Background
Metal fabrication shops weld short runs of parts too large or too varied for a fixed robot cell. Welding equipment dealers want to sell them a mobile welding cart with a six-axis collaborative arm, pushed to the work and taught by hand. We would build 200 a year.

Goals
- Carry 10 kg at the tool flange, torch and holder included.
- Reach 1250 mm from the arm's upright axis to the wrist.
- Turn every axis at 100°/s or more, and repeat within ±0.1 mm.
- Let two people move the arm onto large steel work, where it holds without preparation of the surface, with only the torch as load. What they lift weighs 60 kg at most.
- Put one emergency stop on the cart and one with the operator. A trapped person can be freed without mains.

Constraints
- It passes a door 1000 mm wide and 2000 mm high and fits a lift 1600 mm deep. It rolls on smooth concrete and weighs 350 kg at most, gas included.
- It carries a 350 A inverter welder (300 × 560 mm base, 38 kg), a wire feeder with a 300 mm spool of 15 kg, a 40 L gas cylinder 219 mm across, and an 11-inch tablet on VESA 75.
- The tool flange is ISO 9409-1-50-4-M6.
- The arm runs from 230 V single phase with 1500 W for its drives. The welder has its own three-phase lead.
- Grinding dust and spatter are normal; the arm meets IP54.
- Works cost is 15,000 euros at most, without the cylinder.
- The maker builds robots and welding equipment. It has machining, sheet metal, welding, moulding and coating shops, and suppliers of castings, forgings, extrusions, stampings, gears, rubber parts and assembled electronics.

**Design reasoning**

**What the shoulder must hold**

The worst case is the arm stretched level with 10 kg at the flange. I estimate 275 N m at the shoulder, still to be tested. The elbow then holds at most 133 N m and the first wrist axis 24 N m. On a level floor the base axis carries no weight, only acceleration, but its bearing takes the whole tilt.

**Everything on one deck, with the arm over the front**

The arm could have a pedestal of its own or stand on the control cabinet. A pedestal with the same 304 mm landing would stretch the 1300 mm frame to 1604 mm, over the lift's limit before any handle is added. So the arm stands on the cabinet, its mounting face 768 mm above the floor.

Feeder and welder follow, with the cylinder at the handle end as a counterweight. It weighs 61 kg and stands 897 mm behind the front levelling feet: 61 × 9.81 × 0.897 = 537 N m. The arm, stretched forward at the shoulder's peak torque, tips with 433 + 57 × 9.81 × 0.13 = 506 N m, its base and load counted. The full cylinder alone balances that; beside the cabinet it would not. Empty, it is about 10 kg lighter and gives 449 N m, but the welder adds 38 × 9.81 × 0.45 = 168 N m.

**Six joints from three sizes**

I expect a bought arm of this class to use up most of the cost aim, so we build our own. One joint size throughout would be simplest, but it would put the dearest reducer and motor in the wrist. Three sizes serve six axes: two large, one medium, three small.

Planetary gears are cheaper than strain wave reducers. But 3 arc minutes of backlash at 1400 mm is 1.2 mm, against ±0.1 mm allowed. Strain wave reducers it is, with absolute encoder rings on both motor and output.

| Axis | Motor × ratio × 0.7 | Lasting | Needed | Speed |
|---|---|---|---|---|
| Base, shoulder | 4.0 N m × 100 | 280 N m | 275 at the shoulder | 120°/s |
| Elbow | 1.7 N m × 120 | 140 N m, reducer's limit | 133 | 180°/s |
| Wrist | 0.42 N m × 100 | 29 N m | 24 | 180°/s |

The next smaller reducer allows 140 N m on average, so it fails at the shoulder. The large reducer peaks at 433 N m, and its crossed rollers should bear about 580 N m of tilt. The shoulder's brake holds 6.5 × 100 = 650 N m.

**A joint with a hole through it**

Wires outside the arm would snag and catch spatter. Each joint therefore has a hollow motor shaft. Inside it an aluminium cable tube turns with the output, with a bore of 22, 13 or 10 mm. The wrist's tubes pass only slim wires, so power connectors there are single contacts, a pin on one pole and a socket on the other.

For IP54 a greased O-ring closes each moving seam. It is 1.5 mm thick and squeezed 0.2 mm, which is 13 %. Another seals the lid.

Under the three larger drive boards an aluminium bridge leads the transistors' heat to a bored land in the housing.

**Castings and tubes**

Milling one large housing from solid would start from a block of 170 × 148 × 182 mm, about 12 kg. Its motor room is also wider than its mouth: 138 against 131 mm. A steel core could not be drawn out, which rules out die casting. Sand casting in A356 round a sand core suits 200 arms a year; seats and bores are machined afterwards.

The links are 6061 tubes, 112 and 82 mm across, bonded and screwed onto spigots. At the upper tube's bored end, 112 / 104 mm with the screw holes taken off, 275 N m gives about 9 MPa. Even tripled at a hole's edge, and at the 433 N m peak, that is 43 MPa, against about 95 MPa in fatigue. Stiffness and room for the joints set the diameter, not strength.

**Holding the arm down, on the cart and off it**

Clamps need an edge and bolts need holes, so on bare steel work I use three switchable magnets of 3 kN on a 127 mm radius. Against tilt they hold 3000 × 0.127 × 1.5 = 571 N m. Against twist, with friction of 0.2, they hold 9000 × 0.2 × 0.127 = 229 N m. The base axis can give 433 N m, so magnets alone will not do at full speed.

On the cart, three M10 screws pass through turned posts between the magnets and take the full load. At 433 N m one screw sees 433 / 0.168 = 2.6 kN, against a proof load of 34 kN in class 8.8; the tightening torque has still to be worked out. A 15 mm steel plate is both landing and thread. Four 40 × 40 × 3 posts carry it straight down to two cross members, so the cabinet's top sheet is only clamped between plate and posts.

**Frame and sheet work at 200 a year**

Press tools would not pay back. The frame is sawn 40 mm square tube, welded; cabinet, door and panels are 1.5 mm sheet, cut by laser and folded. Turned parts come from bar or tube.

Four castors are rated 200 kg each. If one lifts on an uneven floor or a lift's sill, two opposite ones can carry nearly everything: 300 / 2 = 150 kg. Castors rated 150 kg would have no margin there; these have 50 kg. Four levelling feet steady the cart for welding.

A fan blows filtered air into the cabinet, so leaks run outward and coarse grinding dust stays out. Fine dust passes the G3 mat, so a finer one must be chosen.

**Supply, stops and freeing a person**

1500 W at 48 V is 31 A, so a 32 A fuse guards the motors' rail. Brakes and logic have a rail of their own.

One stop is on the cabinet, the other on a pendant with a 5 m lead. A safety relay stops the welder and ramps the arm down; 0.5 s later it cuts both rails. The brakes then close by their springs.

To free a person, a switch puts a 48 V battery on the brake rail only. Six brakes at 8 W draw 48 W from 72 Wh. The arm is then pushed clear by hand with the drag button held. It sinks meanwhile, slowed by the motors' shorted windings; how fast, and how hard it is to push, must be measured.

**Torch cable and hoses**

The 32 mm torch cable will not pass through the joints. It slides through two eyes on each link and draws its slack from a loop over the feeder. Gas runs from the regulator to the feeder's valve in a separate hose.

**Building it and getting back in**

The frame and cabinet are welded and coated first. Castors, cabinet equipment, welder and feeder follow, and ballast the cart before the arm goes on. Each joint is built up on the piece that its output is bolted to, from output flange to lid. With lid, board and any heat bridge off, a long key reaches the reducer's screws, so a joint comes off in one piece. The spool slides off its hub toward the welder and lifts out.

**Check against the brief**

- Payload 10 kg: to be tested. The shoulder has only 2 % in hand at full reach; 10 kg on top of the torch set would overload it for lasting work.
- Reach: met, 1286 mm to the first wrist axis and 1400 mm to the last.
- Speed: met axis by axis, 120°/s at the slowest. The controller must plan combined moves within 1500 W.
- Repeatability and IP54: to be tested. The fixed seams between output flanges and links, and at arm root, drag ring and light ring, have no seals in the model yet and need O-rings or sealant first.
- Arm on large work: missed so far. Lifted mass is about 50 kg by estimate. It must run slowly there, nothing senses the magnets' grip, and paint or thin steel weakens it. A switch at each dock screw must hold it to slow moves unless all three screws are tight. A grip sensor in each magnet must trip the safety relay unless all three hold, so that the release switch can still open the brakes; the arm's plug has only one signal pole free, so the sensors need a lead of their own that reaches the work. How a switch tells a tight screw from a loose one, and how a sensor reads the grip itself and not only the lever, has still to be worked out. The pull on such steel has to be measured; larger magnets would have 60 - 50 = 10 kg to spare. The arm's lead is short, so a 3 m extension with the same plug and socket comes with the cart. Stretched out, the arm takes 1.4 m of the 4 m torch cable, which leaves 2.6 m between feeder and arm. With 4 mm² wires the extension drops 2 × 3 × 0.0175 / 4 × 31 = 0.8 V of the 48 V.
- Stops and release: provided; the stop circuit is to be tested on every cart.
- Size: met. Length is 1422 mm with the pendant parked, width 983 mm with the castors' brake pedals swung out, which leaves 8 mm a side in the door, height about 1600 mm with the arm folded.
- Mass: met by estimate, 280 to 300 kg.
- Welding set, tablet and tool flange: met. The 300 × 560 mm welder, 300 mm spool and 219 mm cylinder have their places, the stand VESA 75, the flange four M6 on 50 mm.
- Supply: met, 230 V and 1500 W for the drives, and a three-phase lead for the welder.
- Cost: not costed. Parts and hours must be priced against 15,000 euros before release. Three joint sizes, sand castings and folded sheet serve it.

The grip stands 40 mm off its rail, so that fingers close round it. At 10 mm it could only be pushed with the palms, and nobody can pull 300 kg or hold it back that way. 40 + 54 = 94 mm still ends short of the parked pendant's 100 mm.

Still open: the torch cable bends to about 100 mm radius, tighter than the usual 150 mm. Its loop over the feeder must be laid wider and the eyes moved to suit, unless the torch's maker allows 100 mm.

Trade-off I accept: a shaft seal can be changed only together with shaft and rotor.

The model below still lacks the dock switches, grip sensors, seals at the fixed seams, finer filter mat and extension lead. All but the last hold up its release; the extension must be ready by the first delivery.

design.py (build123d, millimetres) builds the pieces and their assembly, and ends with product, the parts list, where each made piece names the folder of its shop programs. Its other words: bodies: what moves as one, the first standing still; joins: how the copies of a body hold; joints: a tree, each at 0 in the pose drawn; couples: gears, screws, belts and cables; cables: drawn only; order: each copy with the way it comes from, and how far; show: about six seconds of the product at work; yearly: how many are made in a year; spec: the ratings, loads, sizes and flows of such a product; drives: what moves each axis; tools: tool points with their payload. Part 1 of 5:

FILE: design.py
"""Mobile welding cart with a six-axis collaborative arm of the 10 kg class."""
import math
from functools import cache
from types import SimpleNamespace

from build123d import *


# Metric screws: coarse pitch, clearance hole, head diameter, key
PITCH = {2: 0.4, 2.5: 0.45, 3: 0.5, 4: 0.7, 5: 0.8, 6: 1, 8: 1.25, 10: 1.5, 12: 1.75}
CLEAR = {2: 2.4, 2.5: 2.9, 3: 3.4, 4: 4.5, 5: 5.5, 6: 6.6, 8: 9, 10: 11}
HEAD = {2: 3.8, 2.5: 4.5, 3: 5.5, 4: 7, 5: 8.5, 6: 10, 8: 13, 10: 16}
COUNTERBORE = {2: 4.4, 2.5: 5.3, 3: 6.5}  # for the lids' cap screws
KEY = {2: 1.5, 2.5: 2, 3: 2.5, 4: 3, 5: 4, 6: 5, 8: 6, 10: 8}
SINK, SUNK = 2.24, 0.4  # ISO 10642 head in thread diameters, and how far it lies below the face

# Cart frame: the cabinet end is at x = 0, the near side at y = 0
CART_L, CART_W = 1300, 880
TUBE, TUBE_WALL, TUBE_R = 40, 2, 4
HEAVY_WALL = 3  # side rails and arm posts
FRAME_Z = 100  # underside of the frame
DECK_T = 2.5
DECK_Z = FRAME_Z + TUBE + DECK_T
PLATE_T = 6  # grip lugs
PAD_T = 10  # castor pads and post caps, tapped M8
VENT_D = 4  # lets the air out of a tube that is welded shut
CROSS_X = (20, 288, 735, 1020, 1280)  # cross members
POST_TOP, PLUG_HEAD = 965, 3
CAGE_X, CAGE_Y = 1020, 590  # middle of the cage's inner corner post
REAR_X = CART_L - TUBE / 2
CAGE_RAILS_Z = (POST_TOP - PLUG_HEAD - TUBE / 2, 550)
HANDLE_RAILS_Z = (CAGE_RAILS_Z[0], 695)
HOOK_D, HOOK_WALL, HOOK_OUT, HOOK_UP, HOOK_R, HOOK_Y = 25, 2.5, 122, 80, 40, 330
GRIP_W, GRIP_H, GRIP_GAP, GRIP_PORTS, GRIP_Z = 54, 26, 40, 32, 950
GRIP_L = CAGE_Y + TUBE / 2 - 2 * (TUBE_R + PLATE_T)
SADDLE_W, SADDLE_HOLES, SADDLE_T, STRAP = 124, 160, 6, (25, 1.5)  # behind the cage rails, two straps draw the cylinder into saddles

# Castors and levelling feet
CASTOR_D, CASTOR_W, CASTOR_OFF, CASTOR_HUB, CASTOR_AXLE = 70, 26, 28, 32, 8
CASTOR_H = FRAME_Z - PAD_T
CASTOR_PLATE, CASTOR_HOLES, CASTOR_T, CASTOR_RACE, CASTOR_RH = (80, 70), (62, 52), 2.5, 50, 9
CASTOR_X, CASTOR_Y = (72, 1256), 38
CASTOR_TURN = (180, 270, 180, 180)
PAD = (86, 76)
FOOT_X, FOOT_D, FOOT_H, FOOT_STUD, FOOT_BALL = (285, 1030), 80, 45, 65, 20

# Cabinet and panels
SHEET_T, BEND_R = 1.5, 1.5
CABINET_L, CABINET_TOP = 310, 665
CABINET_X = (CABINET_L - SHEET_T) / 2
SLOT, SLOT_PITCH, SLOT_COUNT, SLOT_Z = (29, 7), (40, 31), (5, 7), 399
DOOR_Y, DOOR_Z, DOOR_GAP = (60, 450), (170, 635), 2
HINGE_Z, HINGE_K, HINGE_PIN, HINGE_L = (250, 555), 9, 5, 50
LOCK_Y, LOCK_D, LOCK_FLAT, LOCK_L, LOCK_CAM = 415, 19, 16, 20, 35
LOCK_Z = sum(DOOR_Z) / 2
LOCK_WASHER = (4.3, 9, 0.8)  # ISO 7089 M4: bore, outside, thickness
JAMB_IN, JAMB_OUT, JAMB_Z = 9, 7, LOCK_L + 0.1 - SHEET_T  # the frame behind the door: its face inside and outside the opening, and below the wall's outside
GASKET, GASKET_SQUEEZE = (10, 6), 2  # on that face; the edges of the door's ribs press into it
PAN_Y, PAN_Z, PAN_DEEP, PAN_R = (72, 440), (178, 628), 22, 2.5  # equipment pan
PAN_X = CABINET_L - SHEET_T - PAN_DEEP
SUPPLY, SUPPLY_AT = (278, 127, 83), (256, 255)
CONTROLLER, CONTROLLER_AT = (245, 180, 45), (256, 422)
EAR = 16
DIN_L, DIN_AT = 320, (256, 575)  # EN 60715 top-hat rail 35 x 7.5
EARTHS_AT, DOOR_EARTH_AT = ((100, 500), (100, 545)), (100, 590)  # on the pan for the mains' earth and the door's, and on the door
FAN, FAN_T, FAN_HOLES, FAN_FLANGE, FAN_BORE, FAN_HUB = 120, 38, 105, 5, 115.6, 54  # blows in through an open hole in the far side, so that air only leaks outward
GUARD_WIRE, FILTER, FILTER_RIM, FILTER_CROSS, FILTER_MAGNET, FILTER_MAT = 1.6, (220, 14), 12, (5, 2), 2, 6  # one mat lies outside the fan and one behind the slots
STOP_AT, STOP_D = (38, 300), 22  # emergency stop on the cabinet's top, within a hand's reach of the tablet
RELEASE_AT = (100, 345)  # beside it, the switch that frees the brakes without drive power
PENDANT, PENDANT_MAGNET, PENDANT_Z = (70, 150, 55), (43, 6), 830  # the second stop and the reset, parked at the handle end and taken along by the operator
FLOOR_UNIT, CHOPPER_AT, BATTERY_AT = (200, 110, 60), (150, 640), (100, 260)  # brake chopper and release battery, on the cabinet's floor
INLET_AT, SOCKET_M = (640, 230), 20  # mains inlet in the front wall
ARM_LEAD_D, DATA_LEAD_D = 10, 6
GLANDS = {20: (9, 25, 27, 26, 6), 16: (8, 19, 23, 22, 5)}  # by thread: its length, flats, height, the lock nut's flats and height
ARM_LEAD_AT, REAR_LEADS_AT = (640, 300), ((700, 220), (730, 265), (835, 220))  # glands in the rear wall: the arm, the welder's data and its stop, the pendant
TABLET_LEAD_AT = (200, 350)  # gland in the top
PANEL_IN, PANEL_FOOT = 25, 20
PANEL_TOP = ((CABINET_L, 445), (676, 445), (1067, 566), (CART_L - TUBE, 566))
FAR_PANEL_TOP = (*PANEL_TOP[:2], (CAGE_X - TUBE / 2, 545))  # ends at the cage

# Tablet
TABLET, TABLET_TILT, TABLET_AT, VESA = (275, 185, 16), 19, (156, 186, CABINET_TOP + 4), 75
TABLET_BUMPER, TABLET_PLUG = (34, 2), 58  # the guards on its corners, and the height of the plug in its right edge
STAND_T, STAND_W, STAND_H, STAND_FOOT, STAND_HOLES = 3, 130, 145, (176, 95), (152, 62)

# Welding set
WELDER, WELDER_AT, SKID_H = (300, 560, 572), (735, 360), 16
WELDER_HOLES = (230, 590)
FEEDER, FEEDER_AT, FEEDER_HOLES = (260, 610), (460, 380), (160, 580)
SPOOL_D, SPOOL_W, SPOOL_BORE, SPOOL_NUT, SPOOL_AT = 300, 100, 52, 14, (405, 255, 378)
BOTTLE_D, BOTTLE_H, BOTTLE_AT = 219, 1315, (1182, 725)
BOTTLE_NECK, OUTLET_Z = 27.8, BOTTLE_H + 45
TORCH_CABLE_D = 32

# Magnetic base
ARM_AT = (155, 630)
ARM_PLATE, ARM_PLATE_Y = (304, 340, 15), 640
ARM_POSTS = [(x, ARM_PLATE_Y + y) for x in CROSS_X[:2] for y in (-150, 150)]
MAGNET_D, MAGNET_H, MAGNET_R, MAGNET_HOLES = 68, 68, 127, 32
MAGNET_ANGLES = (90, 210, 330)
SPIDER_T, SPIDER_D, SPIDER_SPINDLE = 20, 200, 16
SOLE_SEAL = 152  # O-ring between the spider and the foot's open sole
LEVER_SQUARE, LEVER_THROW = 8, 180  # a magnet's lever swings from one side, through outward, to the other
LEVER_TIGHT = 0.05  # its socket is so much under the square
DOCK_R, DOCK_ANGLES, DOCK_D, DOCK_EAR, DOCK_M = 112, (30, 150, 270), 25, 30, 10  # on the cart three screws bolt the base down between its magnets
DOCK_PILOT = (16, 3)  # each post is centred in a seat of the plate and one of the spider
MAGNET_Z = CABINET_TOP + ARM_PLATE[2]
MOUNT_Z = MAGNET_Z + MAGNET_H + SPIDER_T

# Arm: distances between the axes, and the pose as angles above the cart's length
SHOULDER_H, UPPER_L, FORE_L, SIDE_OFFSET, FLANGE_L = 180, 700, 586, 159, 106
UPPER_ANGLE, FORE_ANGLE, WRIST_ANGLE = 4, 127, 160
SEAM = 0.6  # gap between a housing and the link that it drives
PILOT = 2  # how far a reducer enters the next link
CORD, SQUEEZE = 1.5, 0.3  # O-rings
RING_SCREWS, SPLINE_SCREWS = 12, 16
STUD_ANGLES, BRAKE_ANGLES = (90, 210, 330), (30, 150, 270)
BOARD_GAP, PCB_T = 6, 1.6
KEY_NOTCH = 8
SKIRT_GAP, GAP_GROOVE, GAP_SQUEEZE = 0.25, (1, 3), 0.2  # behind each seam a greased O-ring lies in a groove of the skirt and runs on the reducer
SKIRT_TURNED = 5  # so far from the driven link the skirt is turned outside
HUB_H, NUT_PITCH, NUT_THREAD, NUT_RELIEF, NUT_PINS = 6.5, 1, 3.7, 1.5, (2, 1.8)  # the brake's hub, and the nut on the motor shaft with its spanner holes
BRIDGE_W, BRIDGE_Y, BRIDGE_FOOT, BRIDGE_RIM, BRIDGE_SLOT, BRIDGE_SCREW = 66, -13, (7, 8), (4, 14), 12, 14  # heat bridge under the large boards
BRIDGE_SHIFT = 5  # it goes in so far nearer the axis, and its screws draw it out against a land in the housing
LAND_BELOW = 2  # that land is as wide as the bridge, runs on so far below it, and is bored with the housing's mouth
BOARD_PAD, WALL_PAD, PAD_SQUEEZE = (50, 13, 1.5), (52, 18, 3), 0.2  # its gap pads, and the share by which they are squeezed
DOWEL_ANGLE, DOWEL_L, DOWEL_IN = 45, 16, 6  # one diamond pin clocks each joint on its link, and leaves the centring to the pilot
DIAMOND_LAND, DIAMOND_PLAY, DIAMOND_ANGLE = 0.2, 0.03, 30  # such a pin's two lands in diameters, its play across them, and the slope of its flanks
MARK_D, MARK_DEEP, MARK_FROM = 2.5, 1, 5.5  # a dimple on each side of a seam: in line, they are the axis's zero
PRESS = 0.03  # a pressed dowel's hole is reamed so much under size
PRESS_6 = 6 - PRESS


def joint_size(**sizes):
    """One size of joint. Its frame: z = 0 on the face of the driven link, +z toward the lid, +x along the branch."""
    s = SimpleNamespace(**sizes)
    s.end = s.length - s.ring_h  # housing's end, under the lid ring
    s.recess = s.flange_t + PILOT
    s.ring_z = s.gear_ring - PILOT  # back of the reducer's outer ring
    s.spline_z = s.gear_l - PILOT  # back of the circular spline
    s.floor_z = s.spline_z - 3
    s.web_z = s.spline_z + s.web
    s.can_flange_t = s.m + 3.5
    s.stack_z = s.web_z + s.m + 1.5 + s.coil
    s.wall_z = s.stack_z + s.stack + s.coil + 1.5
    s.brake_z = s.wall_z + s.can_end
    s.reader_z = s.brake_z + s.brake_t + s.reader_gap
    s.board_z = s.reader_z + PCB_T + BOARD_GAP
    s.track_z = s.reader_z - 1.8  # the encoder rings' magnetic faces
    s.nut_top = s.track_z - 3
    s.tail_z = s.nut_top - s.tail[2]  # the cable tube's bearing
    s.shaft_end = s.tail_z - 0.5
    s.relief_z = s.shaft_end - NUT_THREAD - NUT_RELIEF
    s.hub_seat = s.bearing[0] - 0.5
    s.inner_ring = s.bearing[0] + 3.8
    s.hub_z = -s.recess - 5
    return s


def plug_size(name, pitch, high, reach=0, poles=2, rows=1, legs=0, pegs=(), inline=None, **more):
    """A keyed plug as mated: its wires leave so high over the board, upward, or sideways at that reach from the pins. Single poles stand on two legs, so far apart."""
    pins = [((legs or pitch) * (i - (rows - 1) / 2), pitch * (k - (poles - 1) / 2)) for i in range(rows) for k in range(poles)]
    copies = [Pos(0, y) for _, y in pins[:poles]] if legs else [Location()]
    return SimpleNamespace(name=name, pitch=pitch, high=high, reach=reach, pins=pins, legs=legs, copies=copies, pegs=pegs, inline=inline, **more)


XT60 = plug_size("XT60", 7.2, 28, section=(15.6, 8.2), hole=4.5, amps=35)
XT60_FLAT = plug_size("XT60PW", 7.2, 4.2, 28.4, section=(15.6, 8.4), hole=2.7, amps=35)
# Two single 3.5 mm contacts, a pin and a socket, so that they cannot be swapped. One after the other, behind the bus lead's plug, they pass the wrist's cable tubes on their finished leads.
BULLET = plug_size("bullet", 6, 2.75, 13, rows=2, legs=3.5, section=(5.5, 5.5), hole=1.7, amps=35)
MEGA_FIT = plug_size("Mega-Fit", 5.7, 26, poles=3, rows=2, pegs=((-3.2, -10.9), (-3.2, 10.9)), section=(17.9, 12.4), hole=1.8, amps=2 * 20)  # each phase's lead forks in a crimp to two contacts
# Under the lower lids of elbow and wrist, soldered leads go to an in-line pair beside the brake: its name, thickness, width and length
HEAVY_PIGTAIL = plug_size("heavy pigtail", 6, 4, poles=3, inline=("MR60", 8.2, 20.5, 28), hole=2.15, amps=30)
PIGTAIL = plug_size("pigtail", 4.6, 4, poles=3, inline=("MR30", 5.2, 13.7, 21), hole=1.15, amps=15)
BUS_PLUG, BUS_D = plug_size("PH3", 0, 8), 1.4  # CAN and the auxiliary 48 V, 2 A, on a flat lead

# Boards: diameter, width over the flats where the wires pass, cable hole, circle of the standoffs, the kinds of plug and where they sit; a third number is the way that a flat one faces
POWER_BOARD = SimpleNamespace(folder="power_board", d=102, flats=84, hole=25, studs=68, branch=XT60, tube=XT60, motor=MEGA_FIT,
                              plugs=dict(branch=(36, -2), tube=(-2, 24), motor=(0, -40), bus_branch=(34, 13), bus_tube=(11.5, 24), brake=(-36, 11), encoder=(-36, -4)))
ELBOW_BOARD = SimpleNamespace(folder="elbow_board", d=98, flats=84, hole=17, studs=68, branch=XT60_FLAT, tube=BULLET, motor=HEAVY_PIGTAIL,
                              plugs=dict(branch=(12.1, -1.8, 0), tube=(-1.8, 20, 270), motor=(0, -38), bus_branch=(31, 24), bus_tube=(-11, 16), brake=(-36, 11), encoder=(-36, -4)))
WRIST_BOARD = SimpleNamespace(folder="wrist_board", d=70, flats=58, hole=15, studs=49, branch=BULLET, tube=BULLET, motor=PIGTAIL,
                              plugs=dict(branch=(11.5, 10.2, 0), tube=(19.7, -2, 180), motor=(0, -29), bus_branch=(25.6, -2.5), bus_tube=(4.5, 13), brake=(-25.6, 9), encoder=(-25.6, -2)))
TOOL_BOARD = SimpleNamespace(d=54, flats=54, hole=12, studs=43, plugs=dict(tube=(0, -21), bus_tube=(12, 1), button=(10, -20), socket=(-15, 14), light=(15, 13)))

SHOULDER = joint_size(
    name="Shoulder", d=148, length=188, mid=92, reach=96, blend=12, ring_w=11, ring_h=6, lid_pcd=139, lid_m=3,
    wall=5, mouth=131, web=9, flange_t=5, m=5, ring_screw=40, spline_screw=16, can_screw=20,
    gear=32, gear_d=142, gear_ring=27, gear_l=42, spline_d=110, spline_seal=(86, 1.5), ring_pcd=132, spline_pcd=100, wave_d=80, wave_t=12, wave_pcd=54, wave_m=4, wave_screw=16,
    bearing=(40, 52, 7), seal=(68, 80, 8), shaft_bore=30, flats=37, nut_m=35, tube=(26, 22), tail=(25, 37, 7),
    motor_d=100, stack=25, coil=6, gap_d=75, rotor_bore=62, rim=2.4, can_d=108, can_flange=129, can_pcd=120, can_end=12,
    brake_t=20, brake_pcd=94, brake_m=4, brake_screw=20, reader_gap=8, board=POWER_BOARD, wire=3.4, phase=2.6, lead_hole=7,
    motor_nm=4.0, watts=840, brake_nm=6.5, ratio=100, gear_nm=(178, 281, 433), speed=120, grams=(3100, 760, 290, 720))
ELBOW = joint_size(
    name="Elbow", d=116, length=152, mid=74, reach=80, blend=11, ring_w=10, ring_h=6, lid_pcd=109, lid_m=2.5,
    wall=4.5, mouth=102, web=7, flange_t=5, m=4, ring_screw=35, spline_screw=12, can_screw=16,
    gear=25, gear_d=110, gear_ring=22, gear_l=34, spline_d=85, spline_seal=(66, 1.5), ring_pcd=102, spline_pcd=77, wave_d=61, wave_t=9, wave_pcd=36, wave_m=3, wave_screw=12,
    bearing=(25, 37, 7), seal=(45, 55, 6), shaft_bore=18, flats=22.5, nut_m=22, tube=(16, 13), tail=(15, 24, 5),
    motor_d=70, stack=25, coil=5, gap_d=51, rotor_bore=40, rim=2, can_d=77, can_flange=100, can_pcd=92, can_end=9,
    brake_t=16, brake_pcd=68, brake_m=3, brake_screw=16, reader_gap=8, board=ELBOW_BOARD, wire=3.4, phase=2.1, lead_hole=6,
    motor_nm=1.7, watts=640, brake_nm=2.5, ratio=120, gear_nm=(87, 140, 217), speed=180, grams=(1440, 370, 130, 360))
WRIST = joint_size(
    name="Wrist", d=86, length=118, mid=55, reach=59, blend=8, ring_w=9, ring_h=5, lid_pcd=80, lid_m=2,
    wall=4, mouth=74, web=6, flange_t=4, m=3, ring_screw=30, spline_screw=12, can_screw=12,
    gear=17, gear_d=80, gear_ring=19, gear_l=26.5, spline_d=60, spline_seal=(45, 1), ring_pcd=74, spline_pcd=54, wave_d=41, wave_t=7, wave_pcd=29, wave_m=2.5, wave_screw=10,
    bearing=(20, 32, 7), seal=(35, 45, 5), shaft_bore=14, flats=18.2, nut_m=18, tube=(13, 10), tail=(12, 21, 5),
    motor_d=50, stack=14, coil=4, gap_d=35, rotor_bore=26, rim=1.6, can_d=57, can_flange=73, can_pcd=67, can_end=9,
    brake_t=14, brake_pcd=49, brake_m=3, brake_screw=16, reader_gap=10, board=WRIST_BOARD, wire=2.8, phase=1.4, lead_hole=5,
    motor_nm=0.42, watts=165, brake_nm=0.8, ratio=100, gear_nm=(31, 51, 70), speed=180, grams=(630, 110, 40, 180))

# Foot, links and collar
ARM_FOOT_D, ARM_FOOT_T, ARM_FOOT_PCD, ARM_FOOT_DOWELS, ARM_FOOT_WALL, ARM_SOCKET_Z = 190, 14, 170, 172, 6, 42
ARM_FOOT_SEAT, ARM_FOOT_REAMED, ARM_SOCKET_SEAT = 15, 9, 28
ARM_SOCKET_R, ARM_SOCKET_WALL = 75, 7  # the socket's flange seals on a spot face that lies under the cast skin all round: its distance from the axis, the wall under it
FOOT_PIN = (6, 20, 13)  # a round dowel centres the foot and a diamond pin clocks it: diameter, length, depth in the spider
ARM_FOOT_H = SHOULDER_H - SHOULDER.mid
UPPER_TUBE = SimpleNamespace(d=112, wall=4, spigot=40, m=5, screw=10)
FORE_TUBE = SimpleNamespace(d=82, wall=3, spigot=32, m=4, screw=8)
SPIGOT_WALL, BOND, BORE_STOCK = 6.5, 0.2, 0.5  # the drawn tubes are thicker than their bored ends by the stock
ARM_PAD, ARM_PADS, ARM_PAD_HOLES, ARM_PAD_SUNK = (80, 22, 4), (195, 483), 18, 1.5  # two plates on the upper arm, from its first axis
TUBE_SCREW_ANGLES = (45, 135, 225, 315)
WRIST_L = WRIST.mid + WRIST.reach
ELBOW_DROP = SHOULDER.reach + SHOULDER.mid - ELBOW.mid + WRIST_L - SIDE_OFFSET
ELBOW_REACH, ELBOW_WALL = 98, 5
ROOT_T = 10  # the upper arm's flange, above the shoulder's branch
COLLAR_D, COLLAR_SKIRT, COLLAR_H = 150, 17, 34
UPPER_TUBE_L = UPPER_L - SHOULDER.reach - ROOT_T - ELBOW.reach
FORE_TUBE_L = FORE_L - ELBOW_REACH - WRIST.reach

# Tool end, below the last joint's seam. Its face is ISO 9409-1-50-4-M6.
TOOL_L = FLANGE_L - WRIST.mid
TOOL_BASE_T, DRAG_T, DRAG_D, DRAG_WINDOW, DRAG_PCD, DRAG_SWEEP = 17, 10, 130, 16, 104, 54
TOOL_D, TOOL_BORE, TOOL_PCD, TOOL_FLOOR, LIGHT_T = 82, 58, 72, 8, 4
ISO_D, ISO_PCD, ISO_BORE, ISO_T = 63, 50, 31.5, 6
TOOL_PORT_Z, TOOL_PORT_M = -37.5, 8
ADAPTER_T, ADAPTER_SCREWS = 14, 44
BRACKET_T, BRACKET_H, BRACKET_KNEE, BRACKET_FOOT = 20, 22, (180, 2), 18
TORCH_AT, TORCH_TILT = (239, 112), 9  # clamp's middle, out from and below the tool flange
TORCH_D, SLEEVE_D, SLEEVE_LIP = 30, 36, 3
CLAMP_BACK, CLAMP_FRONT, CLAMP_W, CLAMP_H, CLAMP_SLIT, CLAMP_SCREWS = 34, 31, 44, 36, 3, (24.5, 18)
NECK_L, NECK_ANGLE, NOZZLE_L = 185, 26, 140
TOOL_SPIGOT, RING_PIN = 1.5, (3, 16, 4.5)  # the tool flange enters the drag ring, and a dowel through that clocks it: diameter, length, depth of its holes
PIN_D, PIN_L, PIN_HOLE = 4, 10, 5.5  # dowels of bracket and sleeve
TOOL_PIN = (6, 16, 9)  # a diamond pin clocks the adapter on the tool flange: diameter, length, depth in the adapter
SLEEVE_RIM, TORCH_KEY = 54, (4, 1.5)  # the sleeve's lip, and its notch for the torch's key

# Guides of the torch cable
BAND_W, BAND_T, BAND_BOSS, BAND_SLOT, BAND_SLOT_ANGLES = 25, 2, 12, (26, 9), (232, 308)
UPPER_BANDS, FORE_BANDS = (250, 538), (156, 466)  # from the link's first axis
EYE_ROD, EYE_R, EYE_L, EYE_THREAD = 10, 32, 86, 20  # the torch cable's plug passes through the eye

UP = (Align.CENTER, Align.CENTER, Align.MIN)
DOWN = (Align.CENTER, Align.CENTER, Align.MAX)
X, Y, Z = Vector(1, 0, 0), Vector(0, 1, 0), Vector(0, 0, 1)


# ---------------------------------------------------------------- drawing aids

def frame(origin, x, z):
    return Location(Plane(origin, x_dir=x, z_dir=z))


def way(angle):
    """A direction in the arm's plane."""
    return Vector(math.cos(math.radians(angle)), 0, math.sin(math.radians(angle)))


def ring(pcd, angles, z=0):
    """Points on a bolt circle: a count, or their angles."""
    angles = [360 * k / angles for k in range(angles)] if isinstance(angles, int) else angles
    return [(pcd / 2 * math.cos(math.radians(a)), pcd / 2 * math.sin(math.radians(a)), z) for a in angles]


def grid(across, z=0):
    return [(i * across[0] / 2, j * across[1] / 2, z) for i, j in ((-1, -1), (1, -1), (1, 1), (-1, 1))]


DIAGONAL = (45, 135, 225, 315)


def radial(radius, angles, z):
    """Places on a cylinder about z, each with its own z pointing outward."""
    return [Rot(0, 0, a) * frame((radius, 0, z), Z, X) for a in angles]


def broken(corners):
    """A closed outline with its corners broken: a third number is a chamfer, or a radius if negative. Gives each point with the middle of the arc that leads to it, or None."""
    out = []
    for before, (u, v, *size), after in zip(corners[-1:] + corners[:-1], corners, corners[1:] + corners[:1]):
        here = Vector(u, v)
        if not size or not size[0]:
            out.append((here, None))
            continue
        a, b = (Vector(*before[:2]) - here).normalized(), (Vector(*after[:2]) - here).normalized()
        half = math.radians(a.get_angle(b)) / 2
        leg = size[0] if size[0] > 0 else -size[0] / math.tan(half)
        middle = None if size[0] > 0 else here + (a + b).normalized() * -size[0] * (1 / math.sin(half) - 1)
        out += [(here + a * leg, None), (here + b * leg, middle)]
    return out


def outline(corners, plane=Plane.XZ):
    """The sketch inside those corners; on XZ they are radius and height of a turned piece."""
    points = broken(list(corners))
    edges = [Edge.make_line(p, q) if m is None else Edge.make_three_point_arc(p, m, q) for (p, _), (q, m) in zip(points[-1:] + points, points) if (p - q).length > 1e-6]
    face = Face(Wire(edges))
    return plane * (face if face.normal_at().Z > 0 else -face)


def band(inner, outer, z0, z1, edge=0):
    """Corners of a plain ring, by its diameters."""
    return [(inner / 2, z0), (outer / 2, z0, edge), (outer / 2, z1, edge), (inner / 2, z1)]


def thread_depths(m, engaged):
    """Depth of the thread and of the tap drill for a screw that enters so far."""
    return round(engaged + 1.6 * PITCH[m], 1), round(engaged + 3.4 * PITCH[m], 1)


def tapped(m, engaged):
    """A blind tapped hole down from z = 0, with the drill's point."""
    thread, drill = thread_depths(m, engaged)
    core = (m - PITCH[m]) / 2
    return Solid.revolve(outline([(0, 0), (m / 2, 0), (m / 2, -thread), (core, -thread), (core, -drill), (0, -drill - 0.36 * core)]), 360, Axis.Z)


def reamed(d, depth):
    """A blind dowel hole down from z = 0, with the drill's lead and point."""
    lead = d / 2 - 0.1
    return Solid.revolve(outline([(0, 0), (d / 2, 0), (d / 2, -depth), (lead, -depth), (lead, -depth - 1), (0, -depth - 1 - 0.36 * lead)]), 360, Axis.Z)


def dimple():
    return Solid.revolve(outline([(0, 1), (MARK_D / 2, 1), (MARK_D / 2, 0.3 * MARK_D - MARK_DEEP), (0, -MARK_DEEP)]), 360, Axis.Z)


def countersunk(m, depth):
    """A clearance hole down from z = 0 for an ISO 10642 head."""
    top, hole = SINK * m / 2, CLEAR[m] / 2
    return Solid.revolve(outline([(0, 0), (top + SUNK, 0), (hole, hole - top - SUNK), (hole, -depth), (0, -depth)]), 360, Axis.Z)


def cut(tool, places):
    with Locations(*places):
        add(tool, mode=Mode.SUBTRACT)


def drill(d, depth, places):
    """Plain holes down from each place."""
    with Locations(*places):
        Cylinder(d / 2, depth, align=DOWN, mode=Mode.SUBTRACT)


def block(x0, x1, y0, y1, z0, z1, mode=Mode.ADD):
    with Locations(((x0 + x1) / 2, (y0 + y1) / 2, (z0 + z1) / 2)):
        Box(x1 - x0, y1 - y0, z1 - z0, mode=mode)


def peg(d, length, place, mode=Mode.ADD):
    with Locations(place):
        Cylinder(d / 2, length, align=UP, mode=mode)


def turned(corners):
    with BuildPart() as piece:
        revolve(outline(corners), Axis.Z)
    return piece.part


def flat(corners, holes=()):
    """A sheet's face on XY with round holes (x, y, d)."""
    with BuildSketch() as sketch:
        add(outline(corners, Plane.XY))
        for x, y, d in holes:
            with Locations((x, y)):
                Circle(d / 2, mode=Mode.SUBTRACT)
    return sketch.sketch


def oblong(x0, x1, y0, y1, r=0):
    return [(x0, y0, -r), (x1, y0, -r), (x1, y1, -r), (x0, y1, -r)]


def sheet(t, base, flanges=(), r=BEND_R):
    """Sheet work: the face that stays flat, and flanges (start, end, angle, face). A flange lies left of its edge and folds up by a positive angle; its face has x along the edge."""
    return SimpleNamespace(t=t, r=r, base=base, flanges=flanges)


def folded(work):
    with BuildPart() as piece:
        extrude(work.base, work.t, dir=Z)
        for start, end, angle, face in work.flanges:
            along = Vector(*end) - Vector(*start)
            edge = frame(Vector(*start), along.normalized(), Z)
            hinge = Axis((0, 0, work.t + work.r if angle > 0 else -work.r), X if angle > 0 else -X)
            add(edge * Solid.revolve(outline(oblong(0, along.length, 0, work.t)), abs(angle), hinge))
            add(edge * Solid.extrude(face.face(), Z * work.t).rotate(hinge, abs(angle)))
    return piece.part


# ---------------------------------------------------------------- standard parts

@cache
def make_cap_screw(m, length):
    with BuildPart() as screw:
        revolve(outline([(0, -length), (m / 2, -length, 0.12 * m), (m / 2, 0), (HEAD[m] / 2, 0), (HEAD[m] / 2, m, 0.1 * m), (0, m)]), Axis.Z)
        with BuildSketch(Plane.XY.offset(m)):
            RegularPolygon(KEY[m] / 2, 6, major_radius=False)
        extrude(amount=-0.55 * m, mode=Mode.SUBTRACT)
    return screw.part


@cache
def make_button_screw(m, length):
    head, high = {3: 5.7, 4: 7.6, 5: 9.5, 6: 10.5, 8: 14}[m] / 2, 0.55 * m
    with BuildPart() as screw:
        revolve(outline([(0, -length), (m / 2, -length, 0.12 * m), (m / 2, 0), (head, 0), (head, 0.15 * high), (0.8 * head, 0.65 * high), (0.45 * head, high), (0, high)]), Axis.Z)
        with BuildSketch(Plane.XY.offset(high)):
            RegularPolygon(0.3 * m, 6, major_radius=False)
        extrude(amount=-0.7 * high, mode=Mode.SUBTRACT)
    return screw.part


@cache
def make_sunk_screw(m, length):
    with BuildPart() as screw:
        revolve(outline([(0, -length), (m / 2, -length, 0.1 * m), (m / 2, (1 - SINK) * m / 2), (SINK * m / 2, 0), (0, 0)]), Axis.Z)
        with BuildSketch():
            RegularPolygon(0.3 * m, 6, major_radius=False)
        extrude(amount=-0.4 * m, mode=Mode.SUBTRACT)
    return screw.part


def make_set_screw(m, length):
    return turned([(0, -length), (m / 2, -length, 0.15 * m), (m / 2, 0, 0.1 * m), (0, 0)])


@cache
def make_nut(m, flats, high):
    with BuildPart() as nut:
        with BuildSketch():
            RegularPolygon(flats / 2, 6, major_radius=False)
            Circle(m / 2, mode=Mode.SUBTRACT)
        extrude(amount=high)
    return nut.part


WELD_NUTS = {5: (10, 4, 7, 0.7), 6: (11, 5, 8, 0.9), 12: (19, 10, 15, 1.4)}  # DIN 929: flats, height, hole in the sheet, height of the collar that centres it


def make_weld_nut(m):
    flats, high, hole, collar = WELD_NUTS[m]
    with BuildPart() as nut:
        add(make_nut(m, flats, high))
        revolve(outline(band(m, hole - 0.05, high, high + collar)), Axis.Z)
    return nut.part


def make_nylon_nut(m):
    """ISO 10511, with its nylon ring."""
    flats, hexagon, high = {4: (7, 3.2, 5), 5: (8, 4.7, 6.2)}[m]
    with BuildPart() as nut:
        add(make_nut(m, flats, hexagon))
        revolve(outline([(m / 2, hexagon), (0.47 * flats, hexagon), (0.47 * flats, high, 0.5), (m / 2, high)]), Axis.Z)
    return nut.part


def make_ring_terminal():
    """M5, its barrel along +x."""
    with BuildPart() as terminal:
        revolve(outline(band(5.3, 9.5, 0, 0.8)), Axis.Z)
        block(4, 7, -1.7, 1.7, 0, 0.8)
        peg(4, 4.8, frame((6.5, 0, 2), Z, X))
    return terminal.part


def make_dowel(d, length):
    return turned([(0, 0), (d / 2, 0, 0.1 * d), (d / 2, length, 0.1 * d), (0, length)])


@cache
def make_diamond_pin(d, length, shank):
    """A round shank to press in, and a head that bears on two lands along y only, so that it gives room along x."""
    head, land = (d - DIAMOND_PLAY) / 2, DIAMOND_LAND * d / 2
    wide = land + head * math.tan(math.radians(DIAMOND_ANGLE))
    with BuildPart() as pin:
        revolve(outline([(0, shank), (head, shank), (head, length, 0.1 * d), (0, length)]), Axis.Z)
        with BuildSketch(Plane.XY.offset(shank)):
            Polygon((wide, 0), (land, head), (-land, head), (-wide, 0), (-land, -head), (land, -head), align=None)
        extrude(amount=length - shank, mode=Mode.INTERSECT)
        revolve(outline([(0, 0), (d / 2, 0, 0.1 * d), (d / 2, shank), (0, shank)]), Axis.Z)
    return pin.part


STANDOFF_AF, STANDOFF_STUD, STANDOFF_DEPTH = 5.5, 6, {6: 4.5, 8: 6, 10: 6}


@cache
def make_standoff(length):
    """M3, male and female."""
    relief = 1.5 * PITCH[3]
    with BuildPart() as standoff:
        Cylinder(0.59 * STANDOFF_AF, length, align=UP)
        chamfer(standoff.edges().filter_by(GeomType.CIRCLE), 0.08 * STANDOFF_AF)
        with BuildSketch():
            RegularPolygon(STANDOFF_AF / 2, 6, major_radius=False, rotation=30)
        extrude(amount=length, mode=Mode.INTERSECT)
        drill(3, STANDOFF_DEPTH[length], [(0, 0, length)])
        Cylinder(1.5 - 0.65 * PITCH[3], relief, align=DOWN)
        with Locations((0, 0, -relief)):
            Cylinder(1.5, STANDOFF_STUD - relief, align=DOWN)
        chamfer(standoff.edges().group_by(Axis.Z)[0], 0.6 * PITCH[3])
    return standoff.part


def make_o_ring(bore, cord=CORD):
    with BuildPart() as seal:
        Torus(bore / 2 + cord / 2, cord / 2)
    return seal.part


# ---------------------------------------------------------------- joints: made pieces

def branch_face(s):
    """Where the next joint sits on a housing."""
    return frame((s.reach, 0, s.mid), Z, X)


def ring_engaged(s):
    return s.ring_screw - s.gear_ring - s.flange_t


def driven_bore(s):
    """Cast opening inside the ring of threads that takes a reducer."""
    return s.ring_pcd - 2 * s.m - 4


def driven_depth(s):
    return s.recess + thread_depths(s.m, ring_engaged(s))[1] + 2.5


def driven_recess(s):
    """Corners of the seat for output flange and reducer, below z = 0."""
    r = s.gear_d / 2 + 0.02
    return [(0, 1), (r + 0.4, 1), (r + 0.4, 0), (r, -0.4), (r, -s.recess), (0, -s.recess)]


def clocking(s, z):
    """Where a joint's dowel stands."""
    return Pos(ring(s.ring_pcd, [DOWEL_ANGLE], z)[0])


def clocking_pin(s):
    """That pin, pressed in with its lands along the bolt circle."""
    return clocking(s, -s.recess - DOWEL_IN) * Rot(0, 0, DOWEL_ANGLE)


def driven_face(s, place=Location()):
    """Cuts that seat, its threads and its dowel hole into the piece being built."""
    cut(Solid.revolve(outline(driven_recess(s)), 360, Axis.Z), [place])
    cut(tapped(s.m, ring_engaged(s)), [place * Pos(p) for p in ring(s.ring_pcd, RING_SCREWS, -s.recess)])
    cut(reamed(s.m - PRESS, DOWEL_IN + 0.5), [place * clocking(s, -s.recess)])


def zero_mark(s, side, angle=90):
    """Beside a seam: on the housing (1) or on the link that it drives (-1)."""
    return radial(s.d / 2, [angle], side * MARK_FROM)[0]


def housing_marks(s, tube):
    return [zero_mark(s, 1)] + ([] if tube else [branch_face(s) * zero_mark(s, -1)])


def spigot_d(tube):
    return tube.d - 2 * tube.wall - BOND


def spigot_bore(tube):
    return tube.d - 2 * (tube.wall + SPIGOT_WALL)


def spigot_corners(tube, stock=0):
    """A link tube's seat, above z = 0."""
    r = spigot_d(tube) / 2 + stock
    return [(0, 0), (r, 0), (r, tube.spigot + stock, 0 if stock else 1), (0, tube.spigot + stock)]


def spigot_holes(tube, place):
    return [place * p for p in radial(spigot_d(tube) / 2, TUBE_SCREW_ANGLES, tube.spigot / 2)]


def spigot_threads(tube, place):
    drill(tube.m, SPIGOT_WALL + 2, spigot_holes(tube, place))


def housing_skin(s, tube=None, stock=0):
    """Barrel and branch, blended; with a tube, the branch ends in that tube's spigot."""
    face = (tube.d if tube else s.d) / 2
    with BuildPart() as skin:
        with Locations((0, 0, SEAM - stock)):
            Cylinder(s.d / 2, s.end - SEAM + 2 * stock, align=UP, rotation=(0, 0, 180))
        slope = (face - s.d / 2 + 1) / s.reach
        add(branch_face(s) * Solid.revolve(outline([(0, -s.reach), (s.d / 2 - 1, -s.reach), (face + slope * stock, stock), (0, stock)]), 360, Axis.Z))
        fillet(skin.edges().filter_by(GeomType.BSPLINE), s.blend)
        if tube:
            add(branch_face(s) * Solid.revolve(outline(spigot_corners(tube, stock)), 360, Axis.Z))
    return skin.part


def land_z(s):
    """Where the land for the heat bridge's pad begins."""
    return bridge_levels(s)[0] - LAND_BELOW


def housing_room(s, tube=None):
    """The cored room round motor and boards, and the cable way through the branch."""
    inner, land, rim = s.d / 2 - s.wall, s.web_z + 4, s.end - thread_depths(s.lid_m, 2 * s.lid_m)[1] - 3
    wide, mouth = s.d / 2 - s.wall - (4 if tube else 2), s.mouth / 2 - 2
    narrow, behind = (spigot_bore(tube) / 2, 4) if tube else (driven_bore(s) / 2, driven_depth(s))
    ahead, ramp = tube.spigot + 1 if tube else 1, 2 * (inner - mouth)
    with BuildPart() as branch:
        add(branch_face(s) * Solid.revolve(outline([(0, -s.reach), (wide, -s.reach), (wide, -behind - 2 * (wide - narrow)), (narrow, -behind), (narrow, ahead), (0, ahead)]), 360, Axis.Z))
        Cylinder(s.d / 2 + 0.5, land + 4, align=UP, mode=Mode.SUBTRACT)  # the barrel stays whole round the reducer
    with BuildPart() as thickening:
        revolve(outline([(inner + 1, land_z(s) - ramp - 2), (inner + 1, s.end), (mouth, s.end), (mouth, land_z(s))]), Axis.Z)
        block(-s.d, s.d, -s.d, -math.sqrt(s.mouth ** 2 - BRIDGE_W ** 2) / 2, 0, s.end, Mode.INTERSECT)
    with BuildPart() as room:
        revolve(outline([(0, land), (inner, land, -3), (inner, rim - ramp), (mouth, rim), (0, rim)]).rotate(Axis.Z, 180), Axis.Z)
        if s is not WRIST:
            add(thickening.part, mode=Mode.SUBTRACT)
        add(branch.part)
    return room.part


def gap_groove(s):
    """Diameter and both sides of the gap seal's groove."""
    return s.gear_d + 2 * (CORD - GAP_SQUEEZE), *(SEAM + z for z in GAP_GROOVE)


def housing_front(s):
    """Bores from the output end: skirt, and pilot of the circular spline. Turned outside in the same chucking, the skirt keeps an even wall behind the gap seal."""
    skirt, pilot = s.gear_d / 2 + SKIRT_GAP, s.spline_d / 2 + 0.01
    return [(skirt, SEAM, 0.3), (skirt, s.floor_z, -0.5), (pilot, s.floor_z, 0.4), (pilot, s.spline_z), (s.seal[1] / 2 - 2, s.spline_z)]


def housing_rear(s):
    """Bores from the lid end: shaft seal, seat of the motor can, mouth."""
    seat = s.can_flange / 2 + 0.005
    return [(s.seal[1] / 2 - 2, s.web_z - s.seal[2]), (s.seal[1] / 2, s.web_z - s.seal[2]), (s.seal[1] / 2, s.web_z, 0.4), (seat, s.web_z), (seat, s.web_z + 3), (s.mouth / 2, s.web_z + 4), (s.mouth / 2, s.end, 0.5)]


def key_way_top(s):
    """With lid and board off, a long ball-end key reaches the reducer's screws through holes in the web and notches in the motor can. Undone in turn, they lift the joint off its link."""
    return s.web_z + 7


def make_housing(s, tube=None):
    with BuildPart() as housing:
        add(housing_skin(s, tube))
        add(housing_room(s, tube), mode=Mode.SUBTRACT)
        bores = [(0, -1), (s.d, -1), (s.d, SEAM), *housing_front(s), *housing_rear(s), (s.d, s.end), (s.d, s.length), (0, s.length)]
        revolve(outline(bores).rotate(Axis.Z, 180), Axis.Z, mode=Mode.SUBTRACT)
        revolve(outline(band(s.gear_d, *gap_groove(s))).rotate(Axis.Z, 180), Axis.Z, mode=Mode.SUBTRACT)
        drill(CLEAR[s.m], s.web, ring(s.spline_pcd, SPLINE_SCREWS, s.web_z))
        drill(s.m, s.web_z - s.floor_z, ring(s.can_pcd, DIAGONAL, s.web_z))
        drill(CLEAR[s.m], key_way_top(s) - s.floor_z, ring(s.ring_pcd, RING_SCREWS, key_way_top(s)))
        cut(tapped(s.lid_m, lid_engaged(s)), ring(s.lid_pcd, DIAGONAL, s.end))
        cut(dimple(), housing_marks(s, tube))
        if tube:
            spigot_threads(tube, branch_face(s))
        else:
            driven_face(s, branch_face(s))
    return housing.part


def grease_ring_d(s):
    return s.spline_d + 2


def cup_d(s):
    """The flexspline's bore."""
    return s.wave_d + 0.3


FLANGE_FLOOR = -PILOT - 0.5


def output_flange_corners(s):
    _, outside, wide = s.bearing
    seat, tube, rim, spigot = outside / 2 + 0.005, s.tail[0] / 2 - (0.03 if s is SHOULDER else 0.02), s.gear_d / 2 - 0.1, cup_d(s) / 2 - 0.005
    return [(tube, s.hub_z, 0.4), (tube + 3, s.hub_z, 0.5), (tube + 3, -s.recess), (rim, -s.recess, 0.4), (rim, -PILOT, 0.3), (spigot, -PILOT), (spigot, 0, 0.3), (seat + 3.5, 0), (seat + 3.5, wide - PILOT, 0.5),
            (seat, wide - PILOT, 0.4), (seat, FLANGE_FLOOR), (tube, FLANGE_FLOOR, 0.2)]


def make_output_flange(s):
    """Closes the reducer, centred in its bore, and carries the cable tube. The shaft's front bearing floats in it; the rear one locates the shaft."""
    with BuildPart() as flange:
        revolve(outline(output_flange_corners(s)), Axis.Z)
        revolve(outline(band(grease_ring_d(s), grease_ring_d(s) + 4, -PILOT - CORD + SQUEEZE, 0)), Axis.Z, mode=Mode.SUBTRACT)
        drill(CLEAR[s.m], s.flange_t, ring(s.ring_pcd, RING_SCREWS, -PILOT))
        drill(s.m, s.flange_t, [clocking(s, -PILOT)])
    return flange.part


def cable_tube_ends(s):
    return s.hub_z - 1, s.reader_z + 1


def cable_tube_corners(s):
    (low, high), outer, bore, journal = cable_tube_ends(s), s.tube[0] / 2, s.tube[1] / 2, s.tail[0] / 2 - 0.005
    return [(bore, low, -0.4), (journal, low, 0.3), (journal, FLANGE_FLOOR), (outer, FLANGE_FLOOR), (outer, s.tail_z - 1), (journal, s.tail_z - 1), (journal, high, 0.3), (bore, high, -0.4)]


def make_cable_tube(s):
    """Pressed into the output flange up to its shoulder: keeps the wires off the shaft, and carries the output's encoder ring beside a ball bearing."""
    return turned(cable_tube_corners(s))


def shaft_corners(s):
    """The front bearing is pressed on; the rear one is a push fit, and the nut draws the shaft home through it."""
    front, rear, bore, rotor, hub, thread = s.bearing[0] / 2 + 0.005, s.bearing[0] / 2, s.shaft_bore / 2, s.rotor_bore / 2 - 0.02, s.hub_seat / 2, s.nut_m / 2
    collar_z, rotor_z, rotor_end, bearing_z = s.spline_z - 0.5, s.stack_z - 2, s.stack_z + s.stack + 2, s.brake_z - s.bearing[2]
    relief = thread - 0.7 * NUT_PITCH
    return [(bore, -PILOT, 0.3), (front, -PILOT, 0.4), (front, collar_z), (s.seal[0] / 2, collar_z, 0.3), (s.seal[0] / 2, rotor_z, 0.5), (rotor, rotor_z, -0.5), (rotor, rotor_end, 0.4),
            (s.inner_ring / 2 - 0.2, rotor_end), (s.inner_ring / 2 - 0.2, bearing_z, 0.2), (rear, bearing_z), (rear, s.brake_z - 0.5), (hub, s.brake_z - 0.2), (hub, s.relief_z, 0.2),
            (relief, s.relief_z), (relief, s.relief_z + NUT_RELIEF), (thread, s.relief_z + NUT_RELIEF), (thread, s.shaft_end, 0.6), (bore, s.shaft_end, 0.3)]


def wave_engaged(s):
    return s.wave_screw - s.wave_t + s.wave_m


def make_motor_shaft(s):
    with BuildPart() as shaft:
        revolve(outline(shaft_corners(s)), Axis.Z)
        cut(tapped(s.wave_m, wave_engaged(s)), [frame(p, X, -Z) for p in ring(s.wave_pcd, 4, s.spline_z - 0.5)])
        for side in (-1, 1):  # two flats drive the brake's hub
            block(-s.hub_seat, s.hub_seat, *sorted((side * s.flats / 2, side * s.hub_seat)), s.brake_z + 0.3, s.shaft_end, Mode.SUBTRACT)
    return shaft.part


def motor_ring_seat(s):
    """Radius and height of the nut's shoulder for the motor's encoder ring."""
    return s.tail[1] / 2 + 5, s.brake_z + s.brake_t + 1.4


def shaft_nut_corners(s, thread):
    (seat, ring_z), low, body, pilot, tail = motor_ring_seat(s), s.brake_z + HUB_H, s.bearing[0] / 2 + 2.5, s.hub_seat / 2 + 0.02, s.tail[1] / 2 - 0.005
    return [(pilot, low, 0.2), (body, low, 0.3), (body, ring_z - 0.9), (seat + 1, ring_z - 0.9), (seat + 1, ring_z), (seat, ring_z), (seat, s.nut_top, 0.2), (tail, s.nut_top, 0.3), (tail, s.tail_z),
            (thread / 2, s.tail_z), (thread / 2, s.relief_z + 0.7), (pilot, s.relief_z + 0.7)]


def nut_pins(s):
    return ring(s.tail[1] + 5, 2, s.nut_top)


def make_shaft_nut(s):
    """Clamps rear bearing and brake hub, and carries the tube's bearing and the motor's encoder ring. Undone, it draws the output's ring off the tube and frees the brake."""
    with BuildPart() as nut:
        revolve(outline(shaft_nut_corners(s, s.nut_m)), Axis.Z)
        drill(*NUT_PINS, nut_pins(s))
    return nut.part


def can_corners(s):
    recess, stator, seat = s.spline_pcd / 2 + HEAD[s.m] / 2 + 0.6, s.motor_d / 2 + 0.03, s.bearing[1] / 2 + 0.01
    coils, heads, top, bearing_z = s.motor_d / 2 - s.rim + 0.6, s.web_z + s.m + 0.5, s.web_z + s.can_flange_t, s.brake_z - s.bearing[2]
    return [(recess, s.web_z, 0.3), (s.can_flange / 2 - 0.01, s.web_z, 0.5), (s.can_flange / 2 - 0.01, top, 0.3), (s.can_d / 2, top, -0.5), (s.can_d / 2, s.brake_z, 0.4), (seat, s.brake_z, 0.4), (seat, bearing_z),
            (seat - 2, bearing_z), (seat - 2, s.wall_z), (coils, s.wall_z, -0.5), (coils, s.stack_z + s.stack), (stator, s.stack_z + s.stack), (stator, heads, 0.5), (recess, heads)]


def lead_hole(s):
    """Where the motor's leads leave the can, and how wide."""
    return radial(s.can_d / 2, [180], s.stack_z + s.stack + s.lead_hole / 2 + 0.25)[0], s.lead_hole


def make_lead_bush(s):
    """Lines that hole; at its free size."""
    r, wall = lead_hole(s)[1] / 2, (s.can_d - s.motor_d) / 2 + s.rim - 0.6
    return turned([(r - 0.5, -wall), (r + 0.1, -wall, 0.2), (r + 0.1, 0), (r + 1, 0), (r + 1, 1, 0.3), (r - 0.5, 1)])


def make_motor_can(s):
    with BuildPart() as can:
        revolve(outline(can_corners(s)), Axis.Z)
        drill(CLEAR[s.m], s.can_flange_t, ring(s.can_pcd, DIAGONAL, s.web_z + s.can_flange_t))
        drill(KEY_NOTCH, s.can_flange_t, ring(s.ring_pcd, RING_SCREWS, s.web_z + s.can_flange_t))
        cut(tapped(s.brake_m, 1.5 * s.brake_m), ring(s.brake_pcd, BRAKE_ANGLES, s.brake_z))
        place, d = lead_hole(s)
        drill(d, (s.can_d - s.motor_d) / 2 + s.rim, [place])
    return can.part


def bridge_r(s):
    return s.mouth / 2 - WALL_PAD[2] * (1 - PAD_SQUEEZE)


def bridge_levels(s):
    """The lower edge of the rim, the underside, and the face under the board's pad."""
    under = s.board_z - BOARD_GAP
    return under - BRIDGE_RIM[1], under, s.board_z - BOARD_PAD[2] * (1 - PAD_SQUEEZE)


def bridge_face(s):
    with BuildSketch() as face:
        Circle(bridge_r(s))
        with Locations((0, BRIDGE_Y)):
            Rectangle(BRIDGE_W, s.d, align=(Align.CENTER, Align.MAX), mode=Mode.INTERSECT)
        fillet(face.vertices(), 1)
    return face.sketch


def bridge_slot(s):
    """The ends of the slot under the motor plug's pins."""
    (x, y), plug = s.board.plugs["motor"], s.board.motor
    return [(x + side * (plug.pitch + (3 if plug.pegs else 0)), y) for side in (-1, 1)]

def make_heat_bridge(s):
    """Stands in for two of the board's posts, and leads the heat of transistors and shunts to the bored land in the housing."""
    (low, under, land), inner = bridge_levels(s), BRIDGE_W / 2 - BRIDGE_FOOT[0]
    with BuildPart() as bridge:
        extrude(Pos(0, 0, low) * bridge_face(s), s.board_z - low)
        drill(2 * (bridge_r(s) - BRIDGE_RIM[0]), under - low, [(0, 0, under)])
        block(-inner, inner, -s.d, 0, land, s.board_z, Mode.SUBTRACT)
        block(-s.d, s.d, -s.d, BRIDGE_Y - BRIDGE_FOOT[1], land, s.board_z, Mode.SUBTRACT)
        with BuildSketch(Plane.XY.offset(under)):
            SlotCenterPoint(s.board.plugs["motor"], bridge_slot(s)[1], BRIDGE_SLOT)
        extrude(amount=BOARD_GAP, mode=Mode.SUBTRACT)
        drill(s.tail[0] + 3, BOARD_GAP, [(0, -BRIDGE_SHIFT, s.board_z)])
        drill(CLEAR[3], BOARD_GAP, ring(s.board.studs, STUD_ANGLES[1:], s.board_z))
    return bridge.part


LID_SPIGOT, LID_RIM, LID_T, LID_GROOVE = 5, 1.2, 1.6, (1.5, 3.6)
RING_GAP = 0.15  # under the lid ring, so that it always bears on the lid's rim


def lid_corners(s):
    top, spigot, rim, low = s.d / 2 - s.ring_w - 0.15, s.mouth / 2 - 0.06, s.mouth / 2 + 1.2, s.end - LID_SPIGOT
    groove, upper, lower = s.mouth / 2 - CORD + SQUEEZE, *(s.end - z for z in LID_GROOVE)
    return [(0, s.length), (top, s.length, 0.5), (top, s.end + LID_RIM), (rim, s.end + LID_RIM), (rim, s.end), (spigot, s.end), (spigot, upper), (groove, upper), (groove, lower), (spigot, lower), (spigot, low, 0.5),
            (spigot - 2.6, low, 0.3), (spigot - 2.6, s.end - 1), (top - 2, s.end + 1), (top - 2, s.length - LID_T, -1), (0, s.length - LID_T)]


def make_lid(s):
    return turned(lid_corners(s))


def lid_ring_corners(s):
    inner, rebate = s.d / 2 - s.ring_w, s.mouth / 2 + 1.3
    return [(rebate, s.end + RING_GAP), (s.d / 2, s.end + RING_GAP, 0.3), (s.d / 2, s.length, 0.4), (inner, s.length, 0.3), (inner, s.end + LID_RIM), (rebate, s.end + LID_RIM)]


def lid_screw(s):
    return {2: 6, 2.5: 8, 3: 8}[s.lid_m]


def lid_seat(s):
    return s.length - s.lid_m - 0.2


def lid_engaged(s):
    return lid_screw(s) - lid_seat(s) + s.end


def make_lid_ring(s):
    """Clamps the lid on its O-ring."""
    with BuildPart() as clamp:
        revolve(outline(lid_ring_corners(s)), Axis.Z)
        drill(CLEAR[s.lid_m], s.ring_h, ring(s.lid_pcd, DIAGONAL, s.length))
        drill(COUNTERBORE[s.lid_m], s.length - lid_seat(s), ring(s.lid_pcd, DIAGONAL, s.length))
    return clamp.part


def make_board(b):
    with BuildPart() as board:
        with BuildSketch():
            Circle(b.d / 2)
            if b.flats < b.d:
                Rectangle(b.flats, 2 * b.d, mode=Mode.INTERSECT)
            Circle(b.hole / 2, mode=Mode.SUBTRACT)
        extrude(amount=PCB_T)
        drill(3.2, PCB_T, ring(b.studs, STUD_ANGLES, PCB_T))
        for name, place in plug_places(b, pigtails=True).items():
            plug = getattr(b, name)
            drill(plug.hole, PCB_T, [place * Pos(pin) for pin in plug.pins])
            if plug.pegs:
                drill(3, PCB_T, [place * Pos(p) for p in plug.pegs])
    return board.part


# ---------------------------------------------------------------- joints: bought units

def raceway(s, gap):
    """The crossed rollers' V between the reducer's rings, outward from z = 1."""
    r, z = s.spline_d / 2 + 1 + gap, s.ring_z / 2 + 1
    return [(r, 1 - gap), (r, z - 3), (r + 2.5, z), (r, z + 3), (r, s.ring_z)]


def make_flexspline(s):
    """The output: hat-shaped flexspline with the output bearing's outer ring."""
    cup = cup_d(s) / 2
    with BuildPart() as hat:
        revolve(outline([(cup, -PILOT, 0.5), (s.gear_d / 2, -PILOT, 0.4), (s.gear_d / 2, s.ring_z, 0.5), *raceway(s, 0.1)[::-1], (cup + 0.9, 0.9), (cup + 0.9, s.spline_z - 1), (cup, s.spline_z - 1)]), Axis.Z)
        drill(CLEAR[s.m], s.gear_ring, ring(s.ring_pcd, RING_SCREWS, s.ring_z))
        drill(s.m, s.gear_ring, [clocking(s, s.ring_z)])
    return hat.part


def spline_groove(s):
    """Depth of the O-ring's groove in the circular spline's back."""
    return s.spline_seal[1] * (1 - SQUEEZE / CORD)


def make_circular_spline(s):
    """Fixed to the housing, with the output bearing's inner ring. An O-ring inside its screws shuts the grease room against the web."""
    teeth, (bore, cord) = s.wave_d / 2 + 1.2, s.spline_seal
    with BuildPart() as spline:
        revolve(outline([(teeth + 1, 1.2), (s.spline_d / 2 + 1, 1.2), *raceway(s, 0)[1:], (s.spline_d / 2, s.ring_z), (s.spline_d / 2, s.spline_z, 0.4), (teeth, s.spline_z), (teeth, s.ring_z - 2), (teeth + 1, s.ring_z - 2)]), Axis.Z)
        revolve(outline(band(bore, bore + 2.8 * cord, s.spline_z - spline_groove(s), s.spline_z)), Axis.Z, mode=Mode.SUBTRACT)
        drill(s.m, s.spline_screw - s.web + 2, ring(s.spline_pcd, SPLINE_SCREWS, s.spline_z))
    return spline.part


def make_wave_generator(s):
    top, bore, hub = s.spline_z - 0.5, s.bearing[0] / 2 + 0.015, s.inner_ring / 2 - 0.2
    face, rim = top - s.wave_t + s.wave_m, s.wave_pcd / 2 + HEAD[s.wave_m] / 2 + 0.5
    with BuildPart() as wave:
        revolve(outline([(bore, s.bearing[2] - PILOT), (hub, s.bearing[2] - PILOT), (hub, face), (rim, face), (rim, top - s.wave_t), (s.wave_d / 2, top - s.wave_t, 0.5), (s.wave_d / 2, top, 0.5), (bore, top)]), Axis.Z)
        drill(CLEAR[s.wave_m], top - face, ring(s.wave_pcd, 4, top))
    return wave.part


def make_bearing_inner(bore, outside, wide):
    return turned(band(bore, bore + 3.8, 0, wide))


def make_bearing_outer(bore, outside, wide):
    return turned(band(bore + 4.3, outside, 0, wide, 0.3))


def make_shaft_seal(s):
    """At its free size: the housing squeezes its rim, and the shaft spreads its lip."""
    lip, outside, z0, z1 = s.seal[0] / 2 - 0.3, s.seal[1] / 2 + 0.1, s.web_z - s.seal[2], s.web_z
    return turned([(outside - 1.2, z0), (outside, z0, 0.3), (outside, z1), (lip + 1.1, z1), (lip, z0 + 1.8), (lip, z0 + 1.2), (lip + 1.9, z0 + 0.8), (lip + 2.3, z1 - 1.2), (outside - 1.2, z1 - 1.2)])


def make_stator(s):
    with BuildPart() as stator:
        revolve(outline(band(s.gap_d, s.motor_d, s.stack_z, s.stack_z + s.stack)), Axis.Z)
        with Locations((0, 0, s.stack_z)), PolarLocations(s.gap_d / 2, 18):
            Box(2.4, 1.2, s.stack, align=UP, mode=Mode.SUBTRACT)  # slot mouths
    return stator.part


def make_windings(s):
    """Both end windings, and the copper that runs between them in the slot mouths."""
    inner, outer = s.gap_d / 2 + 0.4, s.motor_d / 2 - s.rim
    with BuildPart() as windings:
        for z, out in ((s.stack_z, -s.coil), (s.stack_z + s.stack, s.coil)):
            revolve(outline([(inner, z), (outer, z), (outer, z + out, 1.2), (inner, z + out, 1.2)]), Axis.Z)
        with Locations((0, 0, s.stack_z)), PolarLocations(s.gap_d / 2 + 0.85, 18):
            Box(0.6, 1.1, s.stack, align=UP)
    return windings.part
